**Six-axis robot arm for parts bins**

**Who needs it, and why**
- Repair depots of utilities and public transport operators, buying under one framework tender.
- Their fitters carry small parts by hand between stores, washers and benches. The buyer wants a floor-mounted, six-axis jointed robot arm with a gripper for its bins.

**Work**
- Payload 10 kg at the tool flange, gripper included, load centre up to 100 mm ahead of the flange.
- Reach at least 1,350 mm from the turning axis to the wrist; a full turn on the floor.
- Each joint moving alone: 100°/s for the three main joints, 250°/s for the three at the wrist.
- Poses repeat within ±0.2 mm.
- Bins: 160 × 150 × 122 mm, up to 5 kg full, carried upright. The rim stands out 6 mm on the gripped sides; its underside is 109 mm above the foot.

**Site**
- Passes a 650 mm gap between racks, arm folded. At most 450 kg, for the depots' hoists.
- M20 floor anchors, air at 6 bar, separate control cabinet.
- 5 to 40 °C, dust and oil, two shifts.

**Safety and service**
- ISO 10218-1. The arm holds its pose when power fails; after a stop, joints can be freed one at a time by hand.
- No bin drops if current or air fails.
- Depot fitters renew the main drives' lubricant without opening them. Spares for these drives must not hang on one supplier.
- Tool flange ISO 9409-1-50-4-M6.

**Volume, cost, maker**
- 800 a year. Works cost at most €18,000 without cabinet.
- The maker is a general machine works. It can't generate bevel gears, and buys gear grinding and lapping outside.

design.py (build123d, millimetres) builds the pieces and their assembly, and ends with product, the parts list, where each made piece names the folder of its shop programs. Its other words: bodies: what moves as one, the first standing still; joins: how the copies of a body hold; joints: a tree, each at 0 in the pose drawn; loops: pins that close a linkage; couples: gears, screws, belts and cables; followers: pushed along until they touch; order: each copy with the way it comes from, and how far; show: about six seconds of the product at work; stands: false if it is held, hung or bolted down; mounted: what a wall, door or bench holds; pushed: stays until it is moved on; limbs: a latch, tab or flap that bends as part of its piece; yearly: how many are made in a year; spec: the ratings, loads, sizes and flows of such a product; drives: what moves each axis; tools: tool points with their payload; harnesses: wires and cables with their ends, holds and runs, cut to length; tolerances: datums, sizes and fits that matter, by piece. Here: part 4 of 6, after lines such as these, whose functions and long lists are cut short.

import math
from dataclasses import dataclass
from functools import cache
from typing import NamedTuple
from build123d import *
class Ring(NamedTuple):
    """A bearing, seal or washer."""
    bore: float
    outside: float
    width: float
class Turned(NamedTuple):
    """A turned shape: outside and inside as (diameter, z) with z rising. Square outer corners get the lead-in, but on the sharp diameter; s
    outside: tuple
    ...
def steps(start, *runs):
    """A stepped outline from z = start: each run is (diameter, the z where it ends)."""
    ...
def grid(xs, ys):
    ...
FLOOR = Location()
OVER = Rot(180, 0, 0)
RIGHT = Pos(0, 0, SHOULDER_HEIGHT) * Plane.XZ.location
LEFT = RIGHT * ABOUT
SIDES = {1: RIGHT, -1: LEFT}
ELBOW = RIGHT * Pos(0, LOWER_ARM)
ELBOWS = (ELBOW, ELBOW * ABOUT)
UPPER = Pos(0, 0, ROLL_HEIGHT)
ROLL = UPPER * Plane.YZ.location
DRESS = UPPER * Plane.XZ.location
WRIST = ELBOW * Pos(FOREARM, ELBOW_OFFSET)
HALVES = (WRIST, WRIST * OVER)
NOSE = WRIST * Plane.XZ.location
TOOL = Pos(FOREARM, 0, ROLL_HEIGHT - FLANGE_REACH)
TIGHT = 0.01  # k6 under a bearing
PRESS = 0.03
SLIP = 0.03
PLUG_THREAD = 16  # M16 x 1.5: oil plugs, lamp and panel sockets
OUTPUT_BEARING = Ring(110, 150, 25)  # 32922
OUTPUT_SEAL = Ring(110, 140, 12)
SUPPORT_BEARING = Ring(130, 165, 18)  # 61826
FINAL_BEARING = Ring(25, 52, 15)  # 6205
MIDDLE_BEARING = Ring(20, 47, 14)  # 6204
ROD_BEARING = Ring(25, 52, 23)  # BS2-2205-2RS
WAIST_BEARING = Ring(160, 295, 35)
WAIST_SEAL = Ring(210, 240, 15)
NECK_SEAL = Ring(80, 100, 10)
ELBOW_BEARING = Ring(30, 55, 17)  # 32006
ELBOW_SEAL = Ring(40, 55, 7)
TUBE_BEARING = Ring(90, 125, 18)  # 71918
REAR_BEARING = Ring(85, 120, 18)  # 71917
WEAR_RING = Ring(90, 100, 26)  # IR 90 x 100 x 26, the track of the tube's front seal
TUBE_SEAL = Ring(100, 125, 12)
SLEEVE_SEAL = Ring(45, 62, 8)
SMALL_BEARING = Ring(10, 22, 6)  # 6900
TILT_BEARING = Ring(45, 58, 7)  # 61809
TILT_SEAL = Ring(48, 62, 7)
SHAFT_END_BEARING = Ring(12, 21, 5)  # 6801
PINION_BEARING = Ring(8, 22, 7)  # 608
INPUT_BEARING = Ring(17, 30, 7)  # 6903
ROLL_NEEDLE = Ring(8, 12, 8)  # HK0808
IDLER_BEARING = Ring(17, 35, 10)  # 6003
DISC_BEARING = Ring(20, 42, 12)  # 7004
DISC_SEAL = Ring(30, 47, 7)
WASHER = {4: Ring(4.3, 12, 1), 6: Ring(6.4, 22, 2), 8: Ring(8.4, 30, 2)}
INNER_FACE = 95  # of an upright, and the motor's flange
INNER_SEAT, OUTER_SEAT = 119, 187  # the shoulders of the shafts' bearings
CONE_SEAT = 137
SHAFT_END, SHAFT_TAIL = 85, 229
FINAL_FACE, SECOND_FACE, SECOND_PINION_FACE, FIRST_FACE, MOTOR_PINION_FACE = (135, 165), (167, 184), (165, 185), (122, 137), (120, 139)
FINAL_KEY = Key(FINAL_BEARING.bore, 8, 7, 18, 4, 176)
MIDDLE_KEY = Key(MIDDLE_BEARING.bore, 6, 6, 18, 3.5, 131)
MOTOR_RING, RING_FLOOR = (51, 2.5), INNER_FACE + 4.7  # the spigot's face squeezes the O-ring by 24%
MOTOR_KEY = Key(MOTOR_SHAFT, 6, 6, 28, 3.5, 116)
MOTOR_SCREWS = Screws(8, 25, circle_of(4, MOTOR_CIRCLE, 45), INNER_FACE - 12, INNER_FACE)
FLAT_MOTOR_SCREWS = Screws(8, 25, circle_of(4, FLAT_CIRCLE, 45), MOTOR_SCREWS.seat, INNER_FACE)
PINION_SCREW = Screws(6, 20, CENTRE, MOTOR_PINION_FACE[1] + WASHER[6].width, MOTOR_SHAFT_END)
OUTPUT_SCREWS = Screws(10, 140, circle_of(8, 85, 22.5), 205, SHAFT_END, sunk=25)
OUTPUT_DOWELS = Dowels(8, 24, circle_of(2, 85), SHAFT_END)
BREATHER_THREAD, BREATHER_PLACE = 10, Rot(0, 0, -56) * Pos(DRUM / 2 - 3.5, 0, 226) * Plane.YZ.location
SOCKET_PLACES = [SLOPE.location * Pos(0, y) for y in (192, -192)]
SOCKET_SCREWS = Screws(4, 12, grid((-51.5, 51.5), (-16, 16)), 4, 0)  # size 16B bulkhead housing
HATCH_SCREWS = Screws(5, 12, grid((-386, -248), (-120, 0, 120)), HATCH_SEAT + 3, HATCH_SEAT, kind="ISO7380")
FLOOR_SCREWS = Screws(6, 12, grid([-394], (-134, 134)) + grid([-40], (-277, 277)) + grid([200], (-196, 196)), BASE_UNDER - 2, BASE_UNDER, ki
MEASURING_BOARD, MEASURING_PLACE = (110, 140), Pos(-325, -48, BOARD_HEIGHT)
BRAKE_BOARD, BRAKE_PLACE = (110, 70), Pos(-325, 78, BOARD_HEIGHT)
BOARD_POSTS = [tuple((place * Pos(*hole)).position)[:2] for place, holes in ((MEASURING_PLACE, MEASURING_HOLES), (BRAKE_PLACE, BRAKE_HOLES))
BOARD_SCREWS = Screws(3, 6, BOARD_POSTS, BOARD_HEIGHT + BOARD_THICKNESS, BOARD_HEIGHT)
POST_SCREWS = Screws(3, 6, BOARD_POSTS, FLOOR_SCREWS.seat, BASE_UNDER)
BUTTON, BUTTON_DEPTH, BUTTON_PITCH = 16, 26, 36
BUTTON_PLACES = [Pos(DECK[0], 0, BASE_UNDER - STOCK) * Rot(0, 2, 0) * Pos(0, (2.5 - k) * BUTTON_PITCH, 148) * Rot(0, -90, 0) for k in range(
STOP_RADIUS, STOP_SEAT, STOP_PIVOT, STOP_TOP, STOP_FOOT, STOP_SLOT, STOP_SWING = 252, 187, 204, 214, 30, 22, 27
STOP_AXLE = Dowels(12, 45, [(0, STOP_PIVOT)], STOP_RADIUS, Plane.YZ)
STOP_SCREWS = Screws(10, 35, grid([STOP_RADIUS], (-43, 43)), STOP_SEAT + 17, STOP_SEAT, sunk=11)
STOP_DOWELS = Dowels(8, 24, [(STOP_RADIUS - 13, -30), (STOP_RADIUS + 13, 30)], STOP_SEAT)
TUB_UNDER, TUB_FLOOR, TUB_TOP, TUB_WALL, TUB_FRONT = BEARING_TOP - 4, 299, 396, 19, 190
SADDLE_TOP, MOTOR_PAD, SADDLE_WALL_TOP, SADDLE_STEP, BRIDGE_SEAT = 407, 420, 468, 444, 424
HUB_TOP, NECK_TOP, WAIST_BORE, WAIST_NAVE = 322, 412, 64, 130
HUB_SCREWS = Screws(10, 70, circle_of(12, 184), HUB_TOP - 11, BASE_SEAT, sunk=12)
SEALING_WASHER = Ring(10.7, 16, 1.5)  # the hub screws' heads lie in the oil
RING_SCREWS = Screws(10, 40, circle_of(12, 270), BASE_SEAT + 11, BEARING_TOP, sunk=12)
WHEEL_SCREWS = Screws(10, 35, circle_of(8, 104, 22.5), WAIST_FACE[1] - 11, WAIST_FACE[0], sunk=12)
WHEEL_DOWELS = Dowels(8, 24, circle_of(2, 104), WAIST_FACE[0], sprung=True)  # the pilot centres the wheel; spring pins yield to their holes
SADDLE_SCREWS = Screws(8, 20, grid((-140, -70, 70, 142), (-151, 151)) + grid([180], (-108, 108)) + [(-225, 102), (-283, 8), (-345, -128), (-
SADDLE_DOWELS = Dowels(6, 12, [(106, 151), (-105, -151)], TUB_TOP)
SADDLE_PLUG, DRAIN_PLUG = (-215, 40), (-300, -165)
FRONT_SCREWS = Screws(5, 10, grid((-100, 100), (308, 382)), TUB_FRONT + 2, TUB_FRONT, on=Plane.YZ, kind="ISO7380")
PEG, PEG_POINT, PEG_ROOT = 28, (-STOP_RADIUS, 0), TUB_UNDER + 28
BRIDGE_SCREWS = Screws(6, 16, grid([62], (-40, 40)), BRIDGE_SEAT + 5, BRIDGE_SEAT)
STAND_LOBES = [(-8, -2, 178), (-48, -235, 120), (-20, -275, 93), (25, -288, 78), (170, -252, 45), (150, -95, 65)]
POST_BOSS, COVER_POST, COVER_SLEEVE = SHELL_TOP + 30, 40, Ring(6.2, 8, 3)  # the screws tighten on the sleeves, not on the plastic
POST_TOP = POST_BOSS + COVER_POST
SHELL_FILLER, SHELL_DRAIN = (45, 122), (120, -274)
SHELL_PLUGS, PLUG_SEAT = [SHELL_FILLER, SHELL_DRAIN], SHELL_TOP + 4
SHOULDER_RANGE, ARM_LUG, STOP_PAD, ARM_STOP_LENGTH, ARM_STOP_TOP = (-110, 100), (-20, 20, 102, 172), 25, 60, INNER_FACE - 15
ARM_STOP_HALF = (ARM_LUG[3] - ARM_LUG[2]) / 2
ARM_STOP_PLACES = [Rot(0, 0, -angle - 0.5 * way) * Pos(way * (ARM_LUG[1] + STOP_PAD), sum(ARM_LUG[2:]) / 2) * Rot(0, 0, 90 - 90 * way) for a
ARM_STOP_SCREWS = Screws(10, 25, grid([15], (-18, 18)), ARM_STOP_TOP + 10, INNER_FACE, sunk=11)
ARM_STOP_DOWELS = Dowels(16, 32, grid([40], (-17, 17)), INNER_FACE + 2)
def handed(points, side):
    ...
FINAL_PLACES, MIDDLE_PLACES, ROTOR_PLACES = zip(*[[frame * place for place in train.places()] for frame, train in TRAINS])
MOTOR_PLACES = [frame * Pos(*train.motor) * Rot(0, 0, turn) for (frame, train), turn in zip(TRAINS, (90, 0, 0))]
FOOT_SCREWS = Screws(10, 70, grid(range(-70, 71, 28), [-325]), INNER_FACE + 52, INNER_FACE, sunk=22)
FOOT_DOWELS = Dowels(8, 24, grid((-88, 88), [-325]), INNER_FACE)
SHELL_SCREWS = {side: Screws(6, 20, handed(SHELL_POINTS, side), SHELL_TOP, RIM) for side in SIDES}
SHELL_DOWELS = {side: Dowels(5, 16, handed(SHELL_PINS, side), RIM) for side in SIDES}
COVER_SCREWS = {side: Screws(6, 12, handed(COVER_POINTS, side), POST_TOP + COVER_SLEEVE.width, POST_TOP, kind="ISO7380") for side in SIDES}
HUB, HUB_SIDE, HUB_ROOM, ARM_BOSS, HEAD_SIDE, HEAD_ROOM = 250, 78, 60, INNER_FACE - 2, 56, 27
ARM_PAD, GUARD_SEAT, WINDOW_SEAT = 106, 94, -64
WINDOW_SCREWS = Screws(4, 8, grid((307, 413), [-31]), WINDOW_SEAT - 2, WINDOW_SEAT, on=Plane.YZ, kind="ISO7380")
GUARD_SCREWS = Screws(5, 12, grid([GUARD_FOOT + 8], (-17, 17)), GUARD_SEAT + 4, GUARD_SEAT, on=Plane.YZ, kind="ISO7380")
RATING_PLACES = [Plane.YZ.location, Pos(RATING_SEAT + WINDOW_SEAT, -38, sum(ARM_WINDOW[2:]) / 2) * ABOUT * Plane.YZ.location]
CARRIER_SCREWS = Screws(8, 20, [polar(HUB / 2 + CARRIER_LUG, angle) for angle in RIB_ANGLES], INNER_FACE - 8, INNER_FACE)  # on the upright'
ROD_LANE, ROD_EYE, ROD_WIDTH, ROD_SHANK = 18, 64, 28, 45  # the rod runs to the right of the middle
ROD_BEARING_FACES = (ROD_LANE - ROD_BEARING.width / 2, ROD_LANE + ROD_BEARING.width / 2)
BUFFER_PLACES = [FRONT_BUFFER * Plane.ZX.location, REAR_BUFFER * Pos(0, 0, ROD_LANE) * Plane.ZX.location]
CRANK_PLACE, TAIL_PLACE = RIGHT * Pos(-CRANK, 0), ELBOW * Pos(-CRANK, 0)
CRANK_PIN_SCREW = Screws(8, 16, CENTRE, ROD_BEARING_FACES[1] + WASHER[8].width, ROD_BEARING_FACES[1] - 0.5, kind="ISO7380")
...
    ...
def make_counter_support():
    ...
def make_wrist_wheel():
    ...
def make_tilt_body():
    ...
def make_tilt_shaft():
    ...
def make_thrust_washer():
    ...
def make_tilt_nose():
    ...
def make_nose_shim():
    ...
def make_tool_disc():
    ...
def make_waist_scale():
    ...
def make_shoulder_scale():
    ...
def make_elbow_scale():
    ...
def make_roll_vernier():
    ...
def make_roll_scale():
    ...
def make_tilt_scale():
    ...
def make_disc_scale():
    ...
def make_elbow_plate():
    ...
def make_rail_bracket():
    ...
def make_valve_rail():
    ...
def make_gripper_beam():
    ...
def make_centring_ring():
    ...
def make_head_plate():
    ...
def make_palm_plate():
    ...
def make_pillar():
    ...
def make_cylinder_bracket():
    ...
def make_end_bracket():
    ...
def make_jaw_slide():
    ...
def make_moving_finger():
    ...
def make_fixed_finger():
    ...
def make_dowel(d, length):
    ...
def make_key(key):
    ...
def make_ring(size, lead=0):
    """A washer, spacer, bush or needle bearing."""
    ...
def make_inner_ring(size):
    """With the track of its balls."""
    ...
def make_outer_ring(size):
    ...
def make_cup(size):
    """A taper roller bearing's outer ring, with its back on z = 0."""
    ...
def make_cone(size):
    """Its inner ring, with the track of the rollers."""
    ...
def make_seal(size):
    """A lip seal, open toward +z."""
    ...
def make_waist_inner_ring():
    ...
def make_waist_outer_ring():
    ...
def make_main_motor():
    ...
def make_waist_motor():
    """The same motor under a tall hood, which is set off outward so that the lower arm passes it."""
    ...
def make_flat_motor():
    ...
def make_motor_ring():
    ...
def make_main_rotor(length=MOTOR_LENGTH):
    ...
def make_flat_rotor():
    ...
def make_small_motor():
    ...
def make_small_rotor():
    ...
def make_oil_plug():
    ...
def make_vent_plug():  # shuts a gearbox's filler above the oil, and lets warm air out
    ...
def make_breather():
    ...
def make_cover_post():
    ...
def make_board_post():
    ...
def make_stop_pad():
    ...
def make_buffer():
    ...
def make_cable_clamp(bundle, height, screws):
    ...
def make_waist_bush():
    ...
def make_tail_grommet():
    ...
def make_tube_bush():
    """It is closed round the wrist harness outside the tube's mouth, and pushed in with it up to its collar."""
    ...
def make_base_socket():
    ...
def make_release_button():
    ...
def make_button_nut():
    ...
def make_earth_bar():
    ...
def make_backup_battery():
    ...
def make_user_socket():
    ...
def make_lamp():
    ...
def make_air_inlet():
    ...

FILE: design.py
def make_coiled_hose():
    step = math.degrees(COIL_PITCH / COIL_SAG)
    lean = COIL_DIP + math.degrees(math.atan2(COIL_PITCH, math.pi * COIL))
    with BuildPart() as hose:
        with BuildLine(Plane.XZ) as tail:
            Line((0, 22), (0, 45))
            JernArc((0, 45), (0, 1), 70, -lean)
        start, way = tail.wire() @ 1, tail.wire() % 1
        sag = Pos(start) * Rot(0, COIL_DIP, 0) * Pos(0, -COIL / 2, COIL_SAG)
        onward = lambda turns: sag * Rot(0, -turns * step, 0) * sag.inverse()
        points = [(onward(k / 12) * sag * Pos(0, 0, -COIL_SAG) * Rot(30 * k, 0, 0) * Pos(0, COIL / 2)).position for k in range(13)]
        loop = Edge.make_spline(points, [way, way.rotate(Axis.Y, -step)])
        sweep(Pos(0, 0, 22) * disc(HOSE), Wire([*tail.edges(), *(onward(k) * loop for k in range(COIL_TURNS))]))
    return hose.part


def enclosure(box, screws, depth, glands=()):
    """A junction box with the seam of its lid and its cable glands."""
    with BuildPart() as case:
        pad(rounded(box, 6), screws.joint, screws.joint + depth, edge=2)
        pocket(rounded(box, 6, -1) - rounded(box, 5, 0.8), screws.joint + 0.75 * depth, screws.joint + 0.75 * depth + 0.8)
        for x, y, height, way, across in glands:
            pad(hexagon(across), -1, GLAND, on=Pos(x, y, screws.joint + height) * Rot(0, 0, way) * Plane.YZ.location)
        screws.clear(screws.frame.inverse())
    return case.part


def make_arm_box():
    return enclosure(ARM_BOX, ARM_BOX_SCREWS, 40, ARM_BOX_GLANDS)


def make_elbow_box():
    return enclosure(ELBOW_BOX, ELBOW_BOX_SCREWS, 38, ELBOW_BOX_GLANDS)


def make_forearm_box():
    return enclosure(FOREARM_BOX, FOREARM_BOX_SCREWS, 50, FOREARM_BOX_GLANDS)


def make_switch_box():
    with BuildPart() as switches:
        add(enclosure(SWITCH_BOX, SWITCH_SCREWS, SWITCH_DEPTH, SWITCH_BOX_GLANDS))
        drill(PLUG_THREAD, ARM_PAD + SWITCH_DEPTH - 10, ARM_PAD + SWITCH_DEPTH, SWITCH_POINTS)
    return switches.part


@cache
def make_selector():
    with BuildPart() as selector:
        pad(disc(PLUG_THREAD), -8, 0)
        pad(disc(29), 0, 9, edge=2)
        pad(rounded((-13, 13, -4, 4), 3), 9, 22, edge=2)
    return selector.part


def make_valve_block():
    x0, x1, y0, y1 = VALVE_BLOCK
    foot = VALVE_BLOCK_SCREWS.joint
    with BuildPart() as valves:
        pad(rounded(VALVE_BLOCK, 3), foot, foot + 24)
        pad(disc(12, AIR_LINE), x1, FOREARM_BOX[0], on=Plane.YZ)  # nipple to the gripper's hose
        for x in range(x0 + 16, x1 - 20, 22):
            pad(rounded((x, x + 20, y0 + 4, y1 - 4), 2), foot + 24, foot + 44, edge=1.5)
            pad(disc(11, (x + 10, y0 + 20)), foot + 44, foot + 52, edge=1)
        VALVE_BLOCK_SCREWS.clear()
    return valves.part


def make_regulator():
    x0, x1, y0, y1 = REGULATOR
    foot, middle = REGULATOR_SCREWS.joint, (x0 + x1) / 2
    with BuildPart() as regulator:
        pad(rounded(REGULATOR, 4), foot, foot + 32, edge=2)
        pad(disc(34, (middle, y0 + 28)), foot + 32, foot + 46, edge=2)  # gauge
        pad(disc(26, (middle, foot + 16)), -y0, 22 - y0, edge=3, on=Plane.XZ)  # knob
        pad(disc(12, AIR_LINE), x0 - GLAND, VALVE_BLOCK[0], on=Plane.YZ)  # inlet, and nipple to the valves
        REGULATOR_SCREWS.clear()
    return regulator.part


def make_duct():
    x0, x1, y0, y1 = DUCT
    foot = DUCT_SCREWS.joint
    with BuildPart() as duct:
        pad(rounded((y0, y1, foot, foot + 32), 2) - rounded((y0, y1, foot, foot + 32), 0, 2), x0, x1, on=Plane.YZ)
        DUCT_SCREWS.clear()
        pocket(rounded((x0, x1, y0 + 8, y1 - 8), 0), DUCT_SCREWS.seat, foot + 32)  # the slot that cables are laid in through
    return duct.part


def make_grip_valve():
    x0, x1, z0, z1 = GRIP_VALVE
    with BuildPart() as valve:
        pad(rounded(GRIP_VALVE, 3), GRIP_VALVE_SCREWS.joint, GRIP_VALVE_SCREWS.seat, on=Plane.XZ)
        pad(rounded((x0 - 34, x0 + 3, z1 - 30, z1 - 2), 3), GRIP_VALVE_SCREWS.joint + 1, GRIP_VALVE_SCREWS.seat - 1, edge=2, on=Plane.XZ)  # coil
        GRIP_VALVE_SCREWS.clear()
    return valve.part

def make_cylinder():
    opening = CYLINDER_PORTS[1] - BRACKETS[0]
    with BuildPart() as body:
        turn(Turned(steps(-CYLINDER_BODY - 22, (CYLINDER_NOSE, -CYLINDER_BODY), (30, 17 - CYLINDER_BODY), (26.5, -17), (30, 0), (CYLINDER_NOSE, 22))))
        pad(disc(14), 0, PORT_SEAT, on=CHECK_VALVE_PLACE)
        drill(PORT_THREAD, PORT_SEAT - PORT_DEPTH - 1, PORT_SEAT, on=CHECK_VALVE_PLACE)
        pad(disc(13, (0, opening)), 0, PORT_ENDS[1], edge=1, on=Plane.XZ)  # push-in tee
        pad(disc(10, (-PILOT_HEIGHT, opening)), 0, PILOT_REACH, edge=1, on=Plane.YZ)
        bore(steps(PISTON[0] - JAW_STROKE, (24.1, PISTON[1] - JAW_STROKE + CYLINDER_STROKE), (10.1, 22)))
    return body.part


def make_check_valve():
    with BuildPart() as valve:
        pad(disc(PORT_THREAD), -PORT_DEPTH, 0)
        pad(hexagon(14), 0, 5)
        pad(disc(13), 5, PORT_ENDS[0] - PORT_SEAT, edge=1)
        pad(disc(10, (0, PILOT_HEIGHT - PORT_SEAT)), 0, PILOT_REACH, edge=1, on=Plane.YZ)  # pilot port
    return valve.part


def make_piston_rod():
    return turned_piece(Turned(steps(PISTON[0], (24, PISTON[1]), (RAM_THREAD, RAM_END))))


def make_piston_nut():
    with BuildPart() as nut:
        pad(hexagon(RAM_NUT_FLATS) - disc(RAM_THREAD), 0, RAM_NUT_HEIGHT)
    return nut.part


@cache
def make_finger_pad():
    with BuildPart() as rubber:
        pad(rounded((-30, 30, FINGER_TIP + 2, PAD_TOP), 3), 0, FINGER_PAD, on=Plane.YZ)
    return rubber.part


def make_bin():
    foot, front, rim = BIN_HEIGHTS
    with BuildPart() as storage_bin:
        pad(rounded(BIN, 6), foot, rim)
        pad(rounded((BIN[0] - BIN_LIP, BIN[1] + BIN_LIP, *BIN[2:]), 6), PAD_TOP, rim)
        for y in (-56, -38, 38, 56):  # ribs
            pad(rounded((BIN[0] - BIN_LIP + 1, BIN[1] + BIN_LIP - 1, y - 1.5, y + 1.5), 0), foot, PAD_TOP)
        pocket(rounded(BIN, 4, 2.5), foot + 2.5, rim)
        pocket(polygon([(BIN[2] - 1, front), (BIN[2] + 8, front), (BIN[2] + 30, rim + 1), (BIN[2] - 1, rim + 1)]), BIN[0] - BIN_LIP, BIN[1] + BIN_LIP, on=Plane.YZ)
        pad(rounded((BIN[0] + 50, BIN[1] - 50, foot + 20, front - 22), 2), -BIN[2], 1.5 - BIN[2], on=Plane.XZ)  # label holder
    return storage_bin.part


# ---------------------------------------------------------------- Assembly

def along(places, piece, *heights):
    """Copies of a piece on the axis of each place, at these heights."""
    return [place * Pos(0, 0, z) * piece for place in places for z in heights or [0]]


def opposed(places, piece, low, high):
    """Pairs that face each other."""
    return [place * seat * piece for place in places for seat in (Pos(0, 0, low), Pos(0, 0, high) * OVER)]


def spots(frame, points):
    return [frame * Pos(*point) for point in points]


if __name__ == "__main__":
    sides = list(SIDES.values())
    output_cups = CONE_SEAT - OUTPUT_BEARING.width, OUTER_SEAT + OUTPUT_BEARING.width
    final_seats = along(FINAL_PLACES, FLOOR, INNER_SEAT - FINAL_BEARING.width, OUTER_SEAT)
    middle_seats = along(MIDDLE_PLACES, FLOOR, INNER_SEAT - MIDDLE_BEARING.width, OUTER_SEAT)
    roll_seats = PLATE_REAR, CHAMBER_FLOOR - SMALL_BEARING.width
    posts = spots(RIGHT, COVER_SCREWS[1].points) + spots(LEFT, COVER_SCREWS[-1].points)
    rod_ends = [CRANK_PLACE, TAIL_PLACE]
    arm_stops = [RIGHT * place for place in ARM_STOP_PLACES]
    eccentrics = [half * ECCENTRIC_PLACE for half in HALVES]
    guides = spots(TOOL * Plane.YZ.location, GUIDE_POINTS)
    guide_start = BRACKETS[0] + BRACKET_THICKNESS - GUIDE_DEPTH + 0.1
    ram = TOOL * Pos(BRACKETS[0], 0, RAM_HEIGHT) * Plane.YZ.location
    assembly = Compound(children=[
        FLOOR * make_base(),  # Base-1
        FLOOR * make_floor_plate(),  # Floor plate-1
        *FLOOR_SCREWS.at(FLOOR),  # Floor screw
        *along(spots(FLOOR, BOARD_POSTS), make_board_post()),  # Board post
        *POST_SCREWS.at(FLOOR),  # Post screw
        MEASURING_PLACE * make_measuring_board(),  # Measuring board-1
        BRAKE_PLACE * make_brake_board(),  # Brake board-1
        *BOARD_SCREWS.at(FLOOR),  # Board screw
        FLOOR * make_hatch(),  # Hatch-1
        *HATCH_SCREWS.at(FLOOR),  # Hatch screw
        SOCKET_PLACES[0] * make_base_socket(),  # Power socket-1
        SOCKET_PLACES[1] * make_base_socket(),  # Signal socket-1
        *SOCKET_SCREWS.at(*SOCKET_PLACES),  # Socket screw
        *along(BUTTON_PLACES, make_release_button()),  # Release button
        *along(BUTTON_PLACES, make_button_nut()),  # Button nut
        FLOOR * make_cable_shelf(),  # Cable shelf-1
        *SHELF_SCREWS.at(FLOOR),  # Shelf screw
        BASE_CLAMP * make_cable_clamp(*BASE_HOLD),  # Base clamp-1
        *BASE_HOLD[2].at(BASE_CLAMP),  # Base clamp screw
        FLOOR * make_earth_bar(),  # Earth bar-1
        *EARTH_BAR_SCREWS.at(FLOOR),  # Earth bar screw
        FLOOR * make_backup_battery(),  # Backup battery-1
        BREATHER_PLACE * make_breather(),  # Breather-1
        *BATTERY_SCREWS.at(FLOOR),  # Battery screw
        FLOOR * make_stop_block(),  # Stop block-1
        Pos(STOP_RADIUS, 0, STOP_PIVOT) * make_stop_pin(),  # Stop pin-1
        *STOP_AXLE.at(FLOOR),  # Stop axle
        *STOP_SCREWS.at(FLOOR),  # Stop screw
        *STOP_DOWELS.at(FLOOR),  # Stop dowel
        FLOOR * make_waist_inner_ring(),  # Waist bearing inner-1
        FLOOR * make_waist_outer_ring(),  # Waist bearing outer-1
        *RING_SCREWS.at(FLOOR),  # Ring screw
        FLOOR * make_waist_housing(),  # Waist housing-1
        Pos(*PEG_POINT) * make_stop_peg(),  # Stop peg-1
        Plane.YZ.location * make_front_plate(),  # Front plate-1
        *FRONT_SCREWS.at(FLOOR),  # Front screw
        Pos(0, 0, HUB_TOP - WAIST_SEAL.width - 2) * make_seal(WAIST_SEAL),  # Waist seal-1
        FLOOR * make_waist_hub(),  # Waist hub-1
        *along(spots(FLOOR, HUB_SCREWS.points), make_ring(SEALING_WASHER), HUB_SCREWS.seat - SEALING_WASHER.width),  # Sealing washer
        *HUB_SCREWS.at(FLOOR),  # Hub screw
        FLOOR * make_waist_wheel(),  # Waist wheel-1
        *WHEEL_SCREWS.at(FLOOR),  # Wheel screw
        *WHEEL_DOWELS.at(FLOOR),  # Wheel dowel
        FLOOR * make_saddle(),  # Saddle-1
        Pos(0, 0, TUB_TOP + NECK_SEAL.width + 1) * OVER * make_seal(NECK_SEAL),  # Neck seal-1
        *SADDLE_SCREWS.at(FLOOR),  # Saddle screw
        *SADDLE_DOWELS.at(FLOOR),  # Saddle dowel
        Pos(*SADDLE_PLUG, SADDLE_TOP - 1) * make_vent_plug(),  # Vent plug-1
        FLOOR * make_cable_bridge(),  # Cable bridge-1
        FLOOR * make_waist_bush(),  # Waist bush-1
        *BRIDGE_SCREWS.at(FLOOR),  # Bridge screw
        *along(FINAL_PLACES, make_final_shaft()),  # Final shaft
        *along(FINAL_PLACES, make_second_wheel()),  # Second wheel
        *along(FINAL_PLACES, make_key(FINAL_KEY)),  # Final key
        final_seats[0] * make_inner_ring(FINAL_BEARING),  # Top final bearing inner-1
        *along(final_seats[1:], make_inner_ring(FINAL_BEARING)),  # Final bearing inner
        final_seats[0] * make_outer_ring(FINAL_BEARING),  # Top final bearing outer-1
        *along(final_seats[1:], make_outer_ring(FINAL_BEARING)),  # Final bearing outer
        *along(MIDDLE_PLACES, make_middle_shaft()),  # Middle shaft
        *along(MIDDLE_PLACES, make_first_wheel()),  # First wheel
        *along(MIDDLE_PLACES, make_key(MIDDLE_KEY)),  # Middle key
        middle_seats[0] * make_inner_ring(MIDDLE_BEARING),  # Top middle bearing inner-1
        *along(middle_seats[1:], make_inner_ring(MIDDLE_BEARING)),  # Middle bearing inner
        middle_seats[0] * make_outer_ring(MIDDLE_BEARING),  # Top middle bearing outer-1
        *along(middle_seats[1:], make_outer_ring(MIDDLE_BEARING)),  # Middle bearing outer
        MOTOR_PLACES[0] * make_waist_motor(),  # Waist motor-1
        MOTOR_PLACES[1] * make_main_motor(),  # Main motor-1
        MOTOR_PLACES[2] * make_flat_motor(),  # Flat motor-1
        *along(ROTOR_PLACES[:2], make_main_rotor()),  # Main rotor
        ROTOR_PLACES[2] * make_flat_rotor(),  # Flat rotor-1
        *along(MOTOR_PLACES, make_motor_ring(), RING_FLOOR - 0.95),  # Motor ring
        *along(ROTOR_PLACES, make_key(MOTOR_KEY)),  # Motor key
        *along(ROTOR_PLACES, make_motor_pinion()),  # Motor pinion
        *along(ROTOR_PLACES, make_ring(WASHER[6]), MOTOR_PINION_FACE[1]),  # Pinion washer
        *PINION_SCREW.at(*ROTOR_PLACES),  # Pinion screw
        *MOTOR_SCREWS.at(*MOTOR_PLACES[:2]) + FLAT_MOTOR_SCREWS.at(MOTOR_PLACES[2]),  # Motor screw
        RIGHT * make_right_upright(),  # Right upright-1
        LEFT * make_left_upright(),  # Left upright-1
        *FOOT_SCREWS.at(*sides),  # Foot screw
        *FOOT_DOWELS.at(*sides),  # Foot dowel
        *along(sides, make_output_wheel()),  # Output wheel
        *opposed(sides, make_cup(OUTPUT_BEARING), *output_cups),  # Output bearing outer
        *opposed(sides, make_cone(OUTPUT_BEARING), *output_cups),  # Output bearing inner
        *along(sides, make_preload_shim(), output_cups[1]),  # Preload shim
        *opposed(sides, make_seal(OUTPUT_SEAL), INNER_FACE + 1, SHAFT_TAIL - 1),  # Output seal
        *OUTPUT_SCREWS.at(*sides),  # Output screw
        *OUTPUT_DOWELS.at(*sides),  # Output dowel
        RIGHT * make_right_shell(),  # Right shell-1
        LEFT * make_left_shell(),  # Left shell-1
        *SHELL_SCREWS[1].at(RIGHT) + SHELL_SCREWS[-1].at(LEFT),  # Shell screw
        *SHELL_DOWELS[1].at(RIGHT) + SHELL_DOWELS[-1].at(LEFT),  # Shell dowel
        *along(spots(RIGHT, [SHELL_FILLER]) + spots(LEFT, handed([SHELL_FILLER], -1)), make_vent_plug(), PLUG_SEAT),  # Vent plug
        *along(spots(RIGHT, [SHELL_DRAIN]) + spots(LEFT, handed([SHELL_DRAIN], -1)), make_oil_plug(), PLUG_SEAT),  # Oil plug
        Pos(*DRAIN_PLUG, TUB_UNDER) * OVER * make_oil_plug(),  # Oil plug-3
        *along(posts, make_cover_post(), POST_BOSS),  # Cover post
        *along(posts, make_ring(COVER_SLEEVE), POST_TOP),  # Cover sleeve
        RIGHT * make_right_cover(),  # Right cover-1
        LEFT * make_left_cover(),  # Left cover-1
        RIGHT * make_edge_trim(1),  # Right trim-1
        LEFT * make_edge_trim(-1),  # Left trim-1
        *COVER_SCREWS[1].at(RIGHT) + COVER_SCREWS[-1].at(LEFT),  # Cover screw
        *along(arm_stops, make_arm_stop()),  # Arm stop
        *along(arm_stops, make_stop_pad()),  # Stop pad
        *ARM_STOP_DOWELS.at(*arm_stops),  # Arm stop dowel
        *ARM_STOP_SCREWS.at(*arm_stops),  # Arm stop screw
        RIGHT * STAND_CLAMP * make_cable_clamp(*STAND_HOLD),  # Stand clamp-1
        *STAND_HOLD[2].at(RIGHT * STAND_CLAMP),  # Stand clamp screw
        LEFT * make_bearing_carrier(),  # Bearing carrier-1
        *CARRIER_SCREWS.at(LEFT),  # Carrier screw
        *along([LEFT], make_inner_ring(SUPPORT_BEARING), HUB_ROOM),  # Support bearing inner
        *along([LEFT], make_outer_ring(SUPPORT_BEARING), HUB_ROOM),  # Support bearing outer
        RIGHT * make_lower_arm(),  # Lower arm-1
        RIGHT * Plane.YZ.location * make_window_plate(),  # Window plate-1
        *WINDOW_SCREWS.at(RIGHT),  # Window screw
        *along([RIGHT * place for place in RATING_PLACES], make_rating_plate()),  # Rating plate
        RIGHT * make_cable_guard(),  # Cable guard-1
        *GUARD_SCREWS.at(RIGHT),  # Guard screw
        *along([RIGHT * place for place in BUFFER_PLACES], make_buffer()),  # Buffer
        *EARTH_SCREW.at(RIGHT),  # Earth screw
        *WAIST_INDEX.at(FLOOR) + SHOULDER_INDEX.at(RIGHT) + ELBOW_INDEX.at(RIGHT),  # Index pin
        Pos(0, 0, WAIST_INDEX.joint + 15) * Rot(0, 0, WAIST_SCALE_ANGLE) * make_waist_scale(),  # Waist scale-1
        RIGHT * Pos(*STAND_LOBES[0][:2], INNER_FACE + 7) * Rot(0, 0, 90) * make_shoulder_scale(),  # Shoulder scale-1
        ELBOW * Pos(0, 0, ELBOW_INDEX.joint + 15) * Rot(0, 0, ELBOW_SCALE_ANGLE) * make_elbow_scale(),  # Elbow scale-1
        RIGHT * ARM_CLAMP * make_cable_clamp(*ARM_HOLD),  # Arm clamp-1
        *ARM_HOLD[2].at(RIGHT * ARM_CLAMP),  # Arm clamp screw
        LEFT * make_crank(),  # Crank-1
        CRANK_PLACE * make_crank_pin(),  # Crank pin-1
        *along([CRANK_PLACE], make_ring(WASHER[8]), ROD_BEARING_FACES[1]),  # Crank washer
        *CRANK_PIN_SCREW.at(CRANK_PLACE),  # Crank screw
        *along([CRANK_PLACE, TAIL_PLACE * Rot(0, 0, 180)], make_rod_eye(), ROD_LANE),  # Rod eye
        CRANK_PLACE * Pos(0, 0, ROD_LANE) * Plane.ZX.location * make_rod_tube(),  # Rod tube-1
        *along(rod_ends, make_inner_ring(ROD_BEARING), ROD_BEARING_FACES[0]),  # Rod bearing inner
        *along(rod_ends, make_outer_ring(ROD_BEARING), ROD_BEARING_FACES[0]),  # Rod bearing outer
        TAIL_PLACE * make_tail_pin(),  # Tail pin-1
        TAIL_PLACE * make_tail_spacer(),  # Tail spacer-1
        TAIL_PLACE * make_tail_sleeve(),  # Tail sleeve-1
        *TAIL_SCREW.at(TAIL_PLACE),  # Tail screw
        *along(ELBOWS, make_cup(ELBOW_BEARING), ELBOW_CUP),  # Elbow bearing outer
        *along(ELBOWS, make_cone(ELBOW_BEARING), ELBOW_CUP),  # Elbow bearing inner
        *along(ELBOWS, OVER * make_seal(ELBOW_SEAL), HEAD_SIDE),  # Elbow seal
        *along(ELBOWS, make_elbow_shim(), ELBOW_CUP + ELBOW_BEARING.width),  # Elbow shim
        *along(ELBOWS, make_elbow_pin()),  # Elbow pin
        *ELBOW_SCREWS.at(*ELBOWS),  # Elbow screw
        UPPER * make_elbow_housing(),  # Elbow housing-1
        UPPER * make_motor_lid(),  # Motor lid-1
        *LID_SCREWS.at(UPPER),  # Lid screw
        ROLL * make_arm_tube(),  # Arm tube-1
        *along([ROLL], make_inner_ring(TUBE_BEARING), TUBE_BEARINGS[1]),  # Tube bearing inner
        *along([ROLL], make_outer_ring(TUBE_BEARING), TUBE_BEARINGS[1]),  # Tube bearing outer
        *along([ROLL], make_inner_ring(REAR_BEARING), TUBE_BEARINGS[0]),  # Rear bearing inner
        *along([ROLL], make_outer_ring(REAR_BEARING), TUBE_BEARINGS[0]),  # Rear bearing outer
        *along([ROLL], make_ring(WEAR_RING._replace(bore=WEAR_RING.bore - 2 * TIGHT), 1), TUBE_COLLAR - WEAR_RING.width),  # Wear ring
        *along([ROLL], make_ring(CABLE_LINER, 0.8), BULKHEAD - 3.5),  # Cable liner
        *COLLAR_SCREW.at(*(ROLL * Rot(0, 0, side) for side in COLLAR_SIDES)),  # Collar screw
        *along([ROLL], OVER * make_seal(TUBE_SEAL), TUBE_BEARINGS[0] - 0.5, HOUSING_FRONT - 1),  # Tube seal
        ROLL * make_tube_bush(),  # Tube bush-1
        ROLL * Pos(0, 0, TUBE_COLLAR + 2) * make_roll_scale(),  # Roll scale-1
        ROLL * Pos(0, 0, HOUSING_FRONT - 1) * OVER * make_roll_vernier(),  # Roll vernier-1
        ROLL * Pos(0, 0, TUBE_BEARINGS[0] - TUBE_SHIM.width) * make_tube_shim(),  # Tube shim-1
        ROLL * make_tube_gear(),  # Tube gear-1
        *TUBE_GEAR_SCREWS.at(ROLL),  # Tube gear screw
        *TUBE_GEAR_DOWELS.at(ROLL),  # Tube gear dowel
        ROLL * make_gear_plate(),  # Gear plate-1
        ROLL_SHAFT_PLACE * make_roll_shaft(),  # Roll shaft-1
        ROLL_SHAFT_PLACE * make_roll_wheel(),  # Roll wheel-1
        ROLL_SHAFT_PLACE * make_key(ROLL_KEY),  # Roll key-1
        *along([ROLL_SHAFT_PLACE], make_inner_ring(SMALL_BEARING), *roll_seats),  # Roll bearing inner
        *along([ROLL_SHAFT_PLACE], make_outer_ring(SMALL_BEARING), *roll_seats),  # Roll bearing outer
        *along(SMALL_MOTOR_PLACES, make_small_motor()),  # Small motor
        *along(SMALL_ROTOR_PLACES, make_small_rotor()),  # Small rotor
        *SMALL_MOTOR_SCREWS.at(*SMALL_MOTOR_PLACES),  # Small motor screw
        *PINION_PIN.at(*SMALL_ROTOR_PLACES),  # Pinion pin
        ROLL_ROTOR_PLACE * make_roll_pinion(),  # Roll pinion-1
        ROLL * make_rear_housing(),  # Rear housing-1
        *along(spots(ROLL, [ROLL_MOTOR_CENTRE]), make_ring(ROLL_NEEDLE._replace(bore=ROLL_NEEDLE.bore + SLIP)), CHAMBER_FLOOR - ROLL_NEEDLE.width),  # Roll needle
        *along([ROLL], make_seal(SLEEVE_SEAL), CHAMBER_FLOOR - SLEEVE_SEAL.width),  # Sleeve seal
        *REAR_SCREWS.at(ROLL),  # Rear screw
        *REAR_DOWELS.at(ROLL),  # Rear dowel
        ROLL * TAIL_CLAMP * make_cable_clamp(*TAIL_HOLD),  # Tail clamp-1
        *TAIL_HOLD[2].at(ROLL * TAIL_CLAMP),  # Tail clamp screw
        ROLL * TAIL_GLAND * make_tail_grommet(),  # Tail grommet-1
        ROLL * WRIST_CLAMP * make_cable_clamp(*WRIST_HOLD),  # Wrist clamp-1
        *WRIST_HOLD[2].at(ROLL * WRIST_CLAMP),  # Wrist clamp screw
        ROLL * make_rear_cover(),  # Rear cover-1
        *REAR_COVER_SCREWS.at(ROLL),  # Rear cover screw
        *along(spots(ROLL, USER_SOCKETS), OVER * make_user_socket(), REAR_COVER_SCREWS.seat),  # User socket
        *along(HALVES, make_wrist_half()),  # Wrist half
        *HALF_SCREWS.at(*HALVES),  # Half screw
        *HALF_DOWELS.at(WRIST),  # Half dowel
        *WRIST_SCREWS.at(ROLL),  # Wrist screw
        *WRIST_DOWELS.at(ROLL),  # Wrist dowel
        *along(HALVES, make_wrist_cover()),  # Wrist cover
        *WRIST_COVER_SCREWS.at(*HALVES),  # Wrist cover screw
        *COVER_END_SCREWS.at(*HALVES),  # Cover end screw
        *GREASE_SCREW.at(*HALVES),  # Grease screw
        *FILLER_SCREW.at(*HALVES),  # Filler screw
        *WRIST_COVER_DOWELS.at(*HALVES),  # Wrist cover dowel
        HALVES[1] * Pos(0, 0, CHEEK + 2) * TILT_SCALE_TURN * make_tilt_scale(),  # Tilt scale-1

        *along(WRIST_ROTOR_PLACES, make_input_bevel()),  # Input bevel
        *along(WRIST_ROTOR_PLACES, make_inner_ring(INPUT_BEARING), INPUT_SEAT),  # Input bearing inner
        *along(WRIST_ROTOR_PLACES, make_outer_ring(INPUT_BEARING), INPUT_SEAT),  # Input bearing outer
        *along(CROWN_PLACES, make_cross_pin()),  # Cross pin
        *along(CROWN_PLACES, make_ring(CROWN_SHIM), CROWN_BEARINGS[0] - CROWN_SHIM.width),  # Crown shim
        *along(CROWN_PLACES, make_crown_spacer(), CROWN_BEARINGS[0] + SMALL_BEARING.width),  # Crown spacer
        *along(CROWN_PLACES, make_inner_ring(SMALL_BEARING), *CROWN_BEARINGS),  # Crown bearing inner
        *along(CROWN_PLACES, make_outer_ring(SMALL_BEARING), *CROWN_BEARINGS),  # Crown bearing outer
        *along(CROWN_PLACES, make_ring(WASHER[4]), CROSS_PIN_SCREW.seat - WASHER[4].width),  # Cross pin washer
        *CROSS_PIN_SCREW.at(*CROWN_PLACES),  # Cross pin screw
        *along(CROWN_PLACES, make_crown_bevel()),  # Crown bevel
        *along(CROWN_PLACES, make_wrist_pinion()),  # Wrist pinion
        *along(CROWN_PLACES, make_pinion_flange()),  # Pinion flange
        *FLANGE_PIN.at(*CROWN_PLACES),  # Flange pin
        *CROWN_SCREWS.at(*CROWN_PLACES),  # Crown screw
        *along(CROWN_PLACES, make_inner_ring(PINION_BEARING), WRIST_RIM),  # Pinion bearing inner
        *along(CROWN_PLACES, make_outer_ring(PINION_BEARING), WRIST_RIM),  # Pinion bearing outer
        *along(HALVES, make_sector_plate()),  # Sector plate
        *SECTOR_SCREWS.at(*HALVES),  # Sector screw
        *along(HALVES, make_counter_support()),  # Counter support
        *SUPPORT_SCREWS.at(*HALVES),  # Support screw
        *SUPPORT_DOWEL.at(*HALVES),  # Support dowel
        *PUSH_SCREW.at(*HALVES),  # Push screw
        *PULL_SCREW.at(*HALVES),  # Pull screw
        *along(eccentrics, make_eccentric()),  # Eccentric
        *along(IDLER_PLACES, make_inner_ring(IDLER_BEARING), IDLER_SEAT),  # Idler bearing inner
        *along(IDLER_PLACES, make_outer_ring(IDLER_BEARING), IDLER_SEAT),  # Idler bearing outer
        *along(IDLER_PLACES, Rot(0, 0, IDLER_TURN) * make_idler()),  # Idler
        *ECCENTRIC_SCREW.at(*eccentrics),  # Eccentric screw
        WRIST * make_tilt_body(),  # Tilt body-1
        *NECK_SCREWS.at(WRIST),  # Neck screw
        *along(HALVES, make_inner_ring(TILT_BEARING), TILT_BEARING_SEAT),  # Tilt bearing inner
        *along(HALVES, make_outer_ring(TILT_BEARING), TILT_BEARING_SEAT),  # Tilt bearing outer
        *along(HALVES, make_seal(TILT_SEAL), CHEEK + 0.5),  # Tilt seal
        *along(HALVES, make_wrist_wheel()),  # Wrist wheel
        *RIM_SCREWS.at(WRIST),  # Rim screw
        *DRIVE_SCREWS.at(HALVES[1]),  # Drive screw
        *DRIVE_PINS.at(*HALVES),  # Drive pin
        WRIST * make_tilt_shaft(),  # Tilt shaft-1
        *along(HALVES, make_inner_ring(SHAFT_END_BEARING), WRIST_RIM),  # Shaft end bearing inner
        *along(HALVES, make_outer_ring(SHAFT_END_BEARING), WRIST_RIM),  # Shaft end bearing outer
        HALVES[1] * make_drive_bevel(),  # Drive bevel-1
        *along(HALVES[1:], make_ring(NEEDLE._replace(bore=NEEDLE.bore + SLIP)), *NEEDLE_SEATS),  # Needle bearing
        HALVES[1] * make_thrust_washer(),  # Thrust washer-1
        NOSE * make_tilt_nose(),  # Tilt nose-1
        NOSE * make_nose_shim(),  # Nose shim-1
        *NOSE_SCREWS.at(NOSE),  # Nose screw
        NOSE * Pos(0, 0, NOSE_END - 1) * OVER * make_disc_scale(),  # Disc scale-1
        *along([NOSE], make_inner_ring(DISC_BEARING), *DISC_BEARINGS),  # Disc bearing inner
        *along([NOSE], make_outer_ring(DISC_BEARING), *DISC_BEARINGS),  # Disc bearing outer
        *along([NOSE], make_disc_spacer(), DISC_BEARINGS[0] + DISC_BEARING.width),  # Disc spacer
        *along([NOSE], OVER * make_seal(DISC_SEAL), NOSE_END),  # Disc seal
        NOSE * make_tool_disc(),  # Tool disc-1
        NOSE * make_key(DISC_KEY),  # Disc key-1
        NOSE * make_disc_bevel(),  # Disc bevel-1
        *along([NOSE], make_ring(WASHER[6]), DISC_SCREW.seat),  # Disc washer
        *DISC_SCREW.at(NOSE),  # Disc screw
        RIGHT * make_arm_box(),  # Arm box-1
        *ARM_BOX_SCREWS.at(RIGHT),  # Arm box screw
        RIGHT * SWITCH_SCREWS.frame * make_switch_box(),  # Switch box-1
        *SWITCH_SCREWS.at(RIGHT),  # Switch box screw
        *along(spots(RIGHT * SWITCH_SCREWS.frame, SWITCH_POINTS), make_selector(), ARM_PAD + SWITCH_DEPTH),  # Selector
        *along(spots(DRESS, ELBOW_PLATE_SCREWS.points), make_ring(Ring(8.4, 16, DRESS_FACE - EAR_FACE)), EAR_FACE),  # Short spacer
        DRESS * make_elbow_plate(),  # Elbow plate-1
        *ELBOW_PLATE_SCREWS.at(DRESS),  # Elbow plate screw
        DRESS * make_elbow_box(),  # Elbow box-1
        DRESS * make_rail_bracket(),  # Rail bracket-1
        *RAIL_BRACKET_SCREWS.at(DRESS),  # Rail bracket screw
        DRESS * make_valve_rail(),  # Valve rail-1
        *RAIL_SCREWS.at(DRESS),  # Rail screw
        DRESS * make_regulator(),  # Regulator-1
        DRESS * make_valve_block(),  # Valve block-1
        DRESS * make_forearm_box(),  # Forearm box-1
        *[screw for screws in (ELBOW_BOX_SCREWS, REGULATOR_SCREWS, VALVE_BLOCK_SCREWS, FOREARM_BOX_SCREWS) for screw in screws.at(DRESS)],  # Fitting screw
        DRESS * make_duct(),  # Duct-1
        *DUCT_SCREWS.at(DRESS),  # Duct screw
        UPPER * Pos(*LAMP, ROOF_SEAT) * make_lamp(),  # Lamp-1
        INLET_PLACE * make_air_inlet(),  # Air inlet-1
        INLET_PLACE * make_coiled_hose(),  # Coiled hose-1
        TOOL * make_centring_ring(),  # Centring ring-1
        *TOOL_DOWEL.at(NOSE),  # Tool dowel
        TOOL * make_gripper_beam(),  # Gripper beam-1
        *TOOL_SCREWS.at(NOSE),  # Tool screw
        TOOL * make_head_plate(),  # Head plate-1
        *along(spots(TOOL, PILLAR_POINTS), make_pillar()),  # Pillar
        *HEAD_SCREWS.at(TOOL),  # Head screw
        TOOL * make_palm_plate(),  # Palm plate-1
        *PALM_SCREWS.at(TOOL),  # Palm screw
        TOOL * Pos(BRACKETS[0], 0) * make_cylinder_bracket(),  # Cylinder bracket-1
        TOOL * Pos(BRACKETS[1], 0) * make_end_bracket(),  # End bracket-1
        *BRACKET_SCREWS.at(*spots(TOOL, grid(BRACKETS, [0]))),  # Bracket screw
        *along(guides, make_dowel(GUIDE, BRACKETS[1] + GUIDE_DEPTH - 0.1 - guide_start), guide_start),  # Guide rod
        *along(guides, make_ring(GUIDE_BUSH._replace(outside=GUIDE_BUSH.outside + 2 * PRESS)), SLIDE[0], SLIDE[1] - GUIDE_BUSH.width),  # Guide bush
        TOOL * make_jaw_slide(),  # Jaw slide-1
        ram * make_cylinder(),  # Cylinder-1
        ram * make_piston_rod(),  # Piston rod-1
        ram * Pos(0, 0, RAM_END - RAM_ENGAGED - RAM_NUT_HEIGHT) * make_piston_nut(),  # Piston nut-1
        ram * CHECK_VALVE_PLACE * Pos(0, 0, PORT_SEAT) * make_check_valve(),  # Check valve-1
        TOOL * JAW_SCREWS.frame * make_moving_finger(),  # Moving finger-1
        *JAW_SCREWS.at(TOOL),  # Jaw screw
        TOOL * FINGER_SCREWS.frame * make_fixed_finger(),  # Fixed finger-1
        *FINGER_SCREWS.at(TOOL),  # Finger screw
        *along(spots(TOOL, grid((BIN[0] - FINGER_PAD, BIN[1]), [0])), make_finger_pad()),  # Finger pad
        TOOL * make_grip_valve(),  # Grip valve-1
        *GRIP_VALVE_SCREWS.at(TOOL),  # Grip valve screw
        TOOL * make_bin(),  # Bin-1
    ])


# ---------------------------------------------------------------- Product
# Gearboxes 1 to 3 run in oil, the roll and wrist gears in grease. Their joint faces get flange sealant, and all screws thread-locking compound,
# which also seals the threads that pass a wall. None of these is a piece

ORANGE, IRON, CAST_ALUMINIUM, ALUMINIUM = "#d8440c paint", "cast iron", "aluminium A356", "aluminium 6061-T6"
GEAR_STEEL, SHAFT_STEEL, MILD_STEEL, SHEET_ALUMINIUM = "case-hardening steel 16MnCr5", "alloy steel 42CrMo4", "mild steel S235", "aluminium 5052-H32"
MADE = {
    (IRON, ORANGE): "Base, Waist housing, Saddle, Right upright, Left upright, Right shell, Left shell",
    ("ductile iron", ORANGE): "Crank, Tilt body, Bearing carrier",
    (CAST_ALUMINIUM, ORANGE): "Lower arm, Elbow housing, Motor lid, Rear housing, Arm tube, Wrist half, Wrist cover",
    (ALUMINIUM, ORANGE): "Gear plate, Rear cover, Tilt nose, Rail bracket",
    (ALUMINIUM, "aluminium"): "Elbow plate, Gripper beam, Head plate, Pillar, Palm plate, Cylinder bracket, End bracket, Jaw slide, Moving finger, Fixed finger",
    (ALUMINIUM, "dark grey paint"): "Valve rail",
    (SHEET_ALUMINIUM, "aluminium"): "Rating plate, Waist scale, Shoulder scale, Elbow scale, Roll scale, Roll vernier, Tilt scale, Disc scale",
    (GEAR_STEEL, "steel"): "Final shaft, Middle shaft, Second wheel, First wheel, Motor pinion, Tube gear, Roll shaft, Roll wheel, Roll pinion, "
                           "Input bevel, Crown bevel, Drive bevel, Disc bevel, Wrist pinion, Idler, Wrist wheel, Tilt shaft",
    (SHAFT_STEEL, "steel"): "Output wheel, Waist wheel, Waist hub, Crank pin, Cross pin, Eccentric, Sector plate, Counter support, Crown spacer, Disc spacer, Pinion flange",
    (SHAFT_STEEL, "blackened steel"): "Elbow pin, Tail pin, Tail spacer, Tail sleeve, Tool disc, Stop peg, Centring ring",
    ("structural steel S355", ORANGE): "Rod eye, Rod tube, Stop block, Stop pin, Arm stop",
    (MILD_STEEL, ORANGE): "Hatch, Window plate",
    (MILD_STEEL, "#3c3e42 paint"): "Front plate",
    (MILD_STEEL, "zinc steel"): "Floor plate, Cable bridge, Cable shelf",
    ("spring steel", "steel"): "Preload shim, Elbow shim, Tube shim, Nose shim",
    ("phosphor bronze", "bronze"): "Thrust washer",
    ("ABS", "#d8440c plastic"): "Right cover, Left cover",
    ("rubber NBR", "black rubber"): "Cable guard",
    ("FR4", "green"): "Measuring board, Brake board",
}
FASTENERS = {  # each with the number of times that its pattern is used
    "Floor screw": (FLOOR_SCREWS, 1), "Post screw": (POST_SCREWS, 1), "Board screw": (BOARD_SCREWS, 1), "Hatch screw": (HATCH_SCREWS, 1), "Socket screw": (SOCKET_SCREWS, 2),
    "Base clamp screw": (BASE_HOLD[2], 1), "Stop axle": (STOP_AXLE, 1), "Stop screw": (STOP_SCREWS, 1), "Ring screw": (RING_SCREWS, 1), "Stop dowel": (STOP_DOWELS, 1),
    "Front screw": (FRONT_SCREWS, 1), "Hub screw": (HUB_SCREWS, 1), "Wheel screw": (WHEEL_SCREWS, 1), "Wheel dowel": (WHEEL_DOWELS, 1), "Saddle screw": (SADDLE_SCREWS, 1),
    "Saddle dowel": (SADDLE_DOWELS, 1), "Bridge screw": (BRIDGE_SCREWS, 1), "Pinion screw": (PINION_SCREW, 3), "Motor screw": (MOTOR_SCREWS, 3), "Foot screw": (FOOT_SCREWS, 2),
    "Foot dowel": (FOOT_DOWELS, 2), "Output screw": (OUTPUT_SCREWS, 2), "Output dowel": (OUTPUT_DOWELS, 2), "Shell screw": (SHELL_SCREWS[1], 2), "Shell dowel": (SHELL_DOWELS[1], 2),
    "Cover screw": (COVER_SCREWS[1], 2), "Stand clamp screw": (STAND_HOLD[2], 1), "Carrier screw": (CARRIER_SCREWS, 1), "Arm stop screw": (ARM_STOP_SCREWS, 2), "Window screw": (WINDOW_SCREWS, 1),
    "Guard screw": (GUARD_SCREWS, 1), "Arm clamp screw": (ARM_HOLD[2], 1), "Crank screw": (CRANK_PIN_SCREW, 1), "Tail screw": (TAIL_SCREW, 1), "Elbow screw": (ELBOW_SCREWS, 2),
    "Lid screw": (LID_SCREWS, 1), "Tube gear screw": (TUBE_GEAR_SCREWS, 1), "Tube gear dowel": (TUBE_GEAR_DOWELS, 1), "Small motor screw": (SMALL_MOTOR_SCREWS, 3),
    "Pinion pin": (PINION_PIN, 3), "Rear screw": (REAR_SCREWS, 1), "Rear dowel": (REAR_DOWELS, 1), "Tail clamp screw": (TAIL_HOLD[2], 1), "Rear cover screw": (REAR_COVER_SCREWS, 1),
    "Cover end screw": (COVER_END_SCREWS, 2), "Push screw": (PUSH_SCREW, 2), "Pull screw": (PULL_SCREW, 2), "Earth screw": (EARTH_SCREW, 1), "Rail bracket screw": (RAIL_BRACKET_SCREWS, 1),
    "Half screw": (HALF_SCREWS, 2), "Half dowel": (HALF_DOWELS, 1), "Wrist screw": (WRIST_SCREWS, 1), "Wrist dowel": (WRIST_DOWELS, 1), "Wrist cover screw": (WRIST_COVER_SCREWS, 2),
    "Wrist cover dowel": (WRIST_COVER_DOWELS, 2), "Cross pin screw": (CROSS_PIN_SCREW, 2), "Crown screw": (CROWN_SCREWS, 2), "Sector screw": (SECTOR_SCREWS, 2),
    "Support screw": (SUPPORT_SCREWS, 2), "Eccentric screw": (ECCENTRIC_SCREW, 2), "Rim screw": (RIM_SCREWS, 1), "Drive pin": (DRIVE_PINS, 2), "Nose screw": (NOSE_SCREWS, 1),
    "Disc screw": (DISC_SCREW, 1), "Arm box screw": (ARM_BOX_SCREWS, 1), "Switch box screw": (SWITCH_SCREWS, 1), "Elbow plate screw": (ELBOW_PLATE_SCREWS, 1),
    "Rail screw": (RAIL_SCREWS, 1), "Fitting screw": (REGULATOR_SCREWS, 7), "Duct screw": (DUCT_SCREWS, 1), "Tool dowel": (TOOL_DOWEL, 1), "Tool screw": (TOOL_SCREWS, 1),
    "Head screw": (HEAD_SCREWS, 1), "Palm screw": (PALM_SCREWS, 1), "Bracket screw": (BRACKET_SCREWS, 2), "Jaw screw": (JAW_SCREWS, 1), "Finger screw": (FINGER_SCREWS, 1),
    "Grip valve screw": (GRIP_VALVE_SCREWS, 1), "Shelf screw": (SHELF_SCREWS, 1), "Earth bar screw": (EARTH_BAR_SCREWS, 1), "Index pin": (WAIST_INDEX, 3),
    "Support dowel": (SUPPORT_DOWEL, 2), "Collar screw": (COLLAR_SCREW, len(COLLAR_SIDES)), "Neck screw": (NECK_SCREWS, 1), "Arm stop dowel": (ARM_STOP_DOWELS, 2), "Drive screw": (DRIVE_SCREWS, 1),
    "Flange pin": (FLANGE_PIN, 2), "Grease screw": (GREASE_SCREW, 2), "Filler screw": (FILLER_SCREW, 2), "Wrist clamp screw": (WRIST_HOLD[2], 1), "Battery screw": (BATTERY_SCREWS, 1),
}
GEARBOXES = {1: ("Waist housing-1",), 2: ("Right upright-1", "Right shell-1"), 3: ("Left upright-1", "Left shell-1")}  # the pieces whose bearings lie in the oil
MAIN_ROTORS = {1: "Main rotor 1", 2: "Main rotor 2", 3: "Flat rotor"}
BEARINGS = {  # as sold, size, grams, and for each copy its shaft and its housing
    "Waist bearing": ("bolted crossed roller bearing", WAIST_BEARING, 11400, [("Waist hub-1", "Waist housing-1")]),
    "Final bearing": ("ball bearing 6205", FINAL_BEARING, 130, [(f"Final shaft-{n}", seat) for n, box in GEARBOXES.items() for seat in box]),
    "Middle bearing": ("ball bearing 6204", MIDDLE_BEARING, 105, [(f"Middle shaft-{n}", seat) for n, box in GEARBOXES.items() for seat in box]),
    "Top final bearing": ("sealed ball bearing 6205-2RS, greased for life", FINAL_BEARING, 130, [("Final shaft-1", "Saddle-1")]),  # these two lie above the waist's oil
    "Top middle bearing": ("sealed ball bearing 6204-2RS, greased for life", MIDDLE_BEARING, 105, [("Middle shaft-1", "Saddle-1")]),
    "Output bearing": ("taper roller bearing 32922", OUTPUT_BEARING, 1250, [(f"Output wheel-{n - 1}", seat) for n in (2, 3) for seat in GEARBOXES[n]]),
    "Support bearing": ("sealed ball bearing 61826", SUPPORT_BEARING, 930, [("Bearing carrier-1", "Lower arm-1")]),
    "Rod bearing": ("sealed spherical roller bearing BS2-2205-2RS", ROD_BEARING, 230, [("Crank pin-1", "Rod eye-1"), ("Tail pin-1", "Rod eye-2")]),
    "Elbow bearing": ("taper roller bearing 32006", ELBOW_BEARING, 170, [(f"Elbow pin-{n}", "Lower arm-1") for n in (1, 2)]),
    "Tube bearing": ("angular contact ball bearing 71918", TUBE_BEARING, 560, [("Arm tube-1", "Elbow housing-1")]),
    "Rear bearing": ("angular contact ball bearing 71917", REAR_BEARING, 530, [("Arm tube-1", "Elbow housing-1")]),
    "Input bearing": ("ball bearing 6903", INPUT_BEARING, 18, [(f"Input bevel-{n}", f"Wrist half-{n}") for n in (1, 2)]),
    "Roll bearing": ("ball bearing 6900", SMALL_BEARING, 10, [("Roll shaft-1", "Gear plate-1"), ("Roll shaft-1", "Rear housing-1")]),
    "Crown bearing": ("ball bearing 6900 C4", SMALL_BEARING, 10, [(f"Cross pin-{n}", f"Crown bevel-{n}") for n in (1, 1, 2, 2)]),  # both rings are tight
    "Pinion bearing": ("ball bearing 608", PINION_BEARING, 12, [(f"Wrist pinion-{n}", f"Wrist cover-{n}") for n in (1, 2)]),
    "Idler bearing": ("ball bearing 6003", IDLER_BEARING, 39, [(f"Eccentric-{n}", f"Idler-{n}") for n in (1, 2)]),
    "Tilt bearing": ("ball bearing 61809", TILT_BEARING, 40, [("Tilt body-1", f"Wrist half-{n}") for n in (1, 2)]),
    "Shaft end bearing": ("ball bearing 6801", SHAFT_END_BEARING, 6, [("Tilt shaft-1", f"Wrist cover-{n}") for n in (1, 2)]),
    "Disc bearing": ("angular contact ball bearing 7004", DISC_BEARING, 68, [("Tool disc-1", "Tilt nose-1")] * 2),
}
SEALS = {  # size, and the piece that each copy is pressed into
    "Waist seal": (WAIST_SEAL, ["Waist housing-1"]), "Neck seal": (NECK_SEAL, ["Saddle-1"]), "Output seal": (OUTPUT_SEAL, [*GEARBOXES[2], *GEARBOXES[3]]),
    "Elbow seal": (ELBOW_SEAL, ["Lower arm-1"] * 2), "Tube seal": (TUBE_SEAL, ["Elbow housing-1"] * 2), "Sleeve seal": (SLEEVE_SEAL, ["Rear housing-1"]),
    "Tilt seal": (TILT_SEAL, ["Wrist half-1", "Wrist half-2"]), "Disc seal": (DISC_SEAL, ["Tilt nose-1"]),
}
KEYS = {"Final key": FINAL_KEY, "Middle key": MIDDLE_KEY, "Motor key": MOTOR_KEY, "Roll key": ROLL_KEY, "Disc key": DISC_KEY}
WASHERS = {"Pinion washer": 6, "Disc washer": 6, "Crank washer": 8, "Cross pin washer": 4}
MAIN_MOTOR = ("AC servo motor 1.5 kW, 4.8 N m, 3000 rpm (4500 at most), 4.2 A, IP65, with shaft seal, resolver, thermistor, 24 V holding brake of 10 N m, "
              "and a gasketed connection box with two glands")
FLAT_MOTOR = ("flat AC servo motor 0.9 kW, 2.9 N m, 3000 rpm (4500 at most), 2.8 A, IP65, with shaft seal, resolver, thermistor, 24 V holding brake of 4.5 N m, "
              "and a gasketed connection box with two glands")
SMALL_MOTOR = "AC servo motor 200 W, 0.64 N m, 3000 rpm, 1.1 A, with resolver, thermistor and 24 V holding brake of 1.3 N m"
PUSH_BUTTON = f"sealed panel push button {BUTTON} mm, momentary, 3 A, with guard collar and leads"
AIR_CYLINDER = f"round air cylinder 25 x {CYLINDER_STROKE} with extended rod and a push-in tee, 295 N at 6 bar"
UNITS = {  # as sold, material, finish, grams
    "Main motor": (MAIN_MOTOR, "aluminium and steel", "black paint", 6100),
    "Waist motor": (MAIN_MOTOR, "aluminium and steel", "black paint", 6700),
    "Main rotor": (MAIN_MOTOR, "steel", "steel", 700),
    "Flat motor": (FLAT_MOTOR, "aluminium and steel", "black paint", 4300),
    "Flat rotor": (FLAT_MOTOR, "steel", "steel", 420),
    "Small motor": (SMALL_MOTOR, "aluminium and steel", "black paint", 990),
    "Small rotor": (SMALL_MOTOR, "steel", "steel", 110),
    "Cylinder": (AIR_CYLINDER, "stainless steel 304 and aluminium", "#8a7a5a paint", 190),
    "Piston rod": (AIR_CYLINDER, "stainless steel", "chrome", 170),
    "Check valve": ("pilot-operated pneumatic check valve G1/8, push-in ports for 4 mm hose", "brass", "nickel", 26),
    "Guide rod": ("hardened ground shaft 10 h6", "steel", "chrome", 140),
    "Guide bush": ("wrapped plain bush 10 x 12 x 15, PTFE-lined", "bronze", "bronze", 4),
    "Finger pad": (f"self-adhesive rubber pad 60 x 30 x {FINGER_PAD}", "rubber NBR", "black rubber", 5),
    "Needle bearing": ("drawn cup needle bearing HK1210", "steel", "steel", 4),
    "Roll needle": ("drawn cup needle bearing HK0808", "steel", "steel", 3),
    "Wear ring": ("hardened and ground inner ring IR {} x {} x {}".format(*WEAR_RING), "bearing steel 100Cr6", "ground steel", 300),
    "Cable liner": ("nylon tube {} x {}, {} long".format(*CABLE_LINER), "nylon", "white plastic", 12),
    "Crown shim": ("shim ring DIN 988, 10 x 16 x 0.5", "steel", "steel", 0.5),
    "Release button": (PUSH_BUTTON, "stainless steel 304", "stainless steel", 22),
    "Button nut": (PUSH_BUTTON, "brass", "nickel", 2.4),
    "Earth bar": (f"earth terminal bar, {EARTH_WAYS} ways", "brass", "brass", 65),
    "Backup battery": ("NiMH standby battery 7.2 V 2 Ah for permanent charge, in a flanged case with resettable fuse and socket", "ABS and cells", "black plastic", 250),
    "Oil plug": ("screw plug DIN 908 M16 x 1.5 with sealing ring", "steel", "zinc steel", 19),
    "Vent plug": ("vent screw M16 x 1.5 with baffle, filter and sealing ring", "steel", "zinc steel", 30),
    "Breather": ("breather plug M10 with sintered filter and taper thread", "brass", "brass", 12),
    "Cover post": (f"hexagon standoff M6 x {COVER_POST}, male and female", "steel", "zinc steel", 26),
    "Board post": ("hexagon standoff M3 x 12", "brass", "brass", 2),
    "Short spacer": ("spacer sleeve 8.4 x 16 x 8", "aluminium", "aluminium", 3),
    "Buffer": ("polyurethane buffer 30 x 20 with M8 stud, 95 Shore A", "rubber", "black rubber", 30),
    "Stop pad": (f"polyurethane buffer bar {2 * ARM_STOP_HALF:g} x {STOP_PAD} x {INNER_FACE - ARM_STOP_TOP}, 95 Shore A", "rubber", "black rubber", 32),

    "Motor ring": ("O-ring {} x {}, nbr".format(*MOTOR_RING), "rubber NBR", "black rubber", 1),
    "Sealing washer": ("bonded sealing washer {} x {} x {}".format(*SEALING_WASHER), "steel", "zinc steel", 1),
    "Cover sleeve": ("spacer sleeve {} x {} x {}".format(*COVER_SLEEVE), "steel", "zinc steel", 0.5),
    "Power socket": ("heavy-duty bulkhead socket size 16B, male insert of 40 poles and leading PE, 500 V 16 A, with coding pins and dust cap", "aluminium", "#77797c paint", 330),
    "Signal socket": ("heavy-duty bulkhead socket size 16B, female insert of 40 poles, 250 V 10 A, with coding pins and dust cap", "aluminium", "#77797c paint", 330),
    "User socket": ("M12 panel socket, 8 poles, M16 thread", "zinc", "#55585c paint", 25),
    "Base clamp": (f"hinged cable clamp {WAIST_BUNDLE}", "PA6", "black plastic", 28),
    "Stand clamp": (f"hinged cable clamp {ARM_BUNDLE}, tall foot", "PA6", "black plastic", 40),
    "Arm clamp": (f"hinged cable clamp {ARM_BUNDLE} with M5 inserts", "PA6", "black plastic", 20),
    "Tail clamp": (f"hinged cable clamp {ARM_BUNDLE}", "PA6", "black plastic", 18),
    "Wrist clamp": (f"hinged cable clamp {TUBE_BUNDLE}, tall foot with M5 inserts", "PA6", "black plastic", 50),
    "Tail grommet": (f"slit cable grommet {ARM_BUNDLE} x {GLAND_HOLE}", "rubber NBR", "black rubber", 7),
    "Waist bush": (f"slit cable grommet {WAIST_BUNDLE} x 40", "rubber NBR", "black rubber", 20),
    "Tube bush": (f"slit cable grommet {TUBE_BUNDLE} x 58 with collar", "rubber NBR", "black rubber", 70),
    "Right trim": ("edge trim, U profile 7 x 14", "rubber EPDM", "black rubber", 110),
    "Left trim": ("edge trim, U profile 7 x 14", "rubber EPDM", "black rubber", 110),
    "Arm box": ("junction box 124 x 94 x 40 with terminals and glands", "aluminium", "#8c8872 paint", 420),
    "Elbow box": ("junction box 84 x 62 x 38 with terminals and glands", "aluminium", "#5f6058 paint", 240),
    "Forearm box": ("junction box 115 x 102 x 50 with terminals, glands and an air bulkhead", "ABS", "#b3aa8c plastic", 260),
    "Switch box": ("switch box 75 x 72 x 25 with contact blocks", "aluminium", "#77797c paint", 170),
    "Selector": ("selector switch knob, 16 mm", "PA6", "black plastic", 14),
    "Valve block": ("valve terminal, five solenoid valves 24 V", "aluminium", "#3f7566 paint", 650),
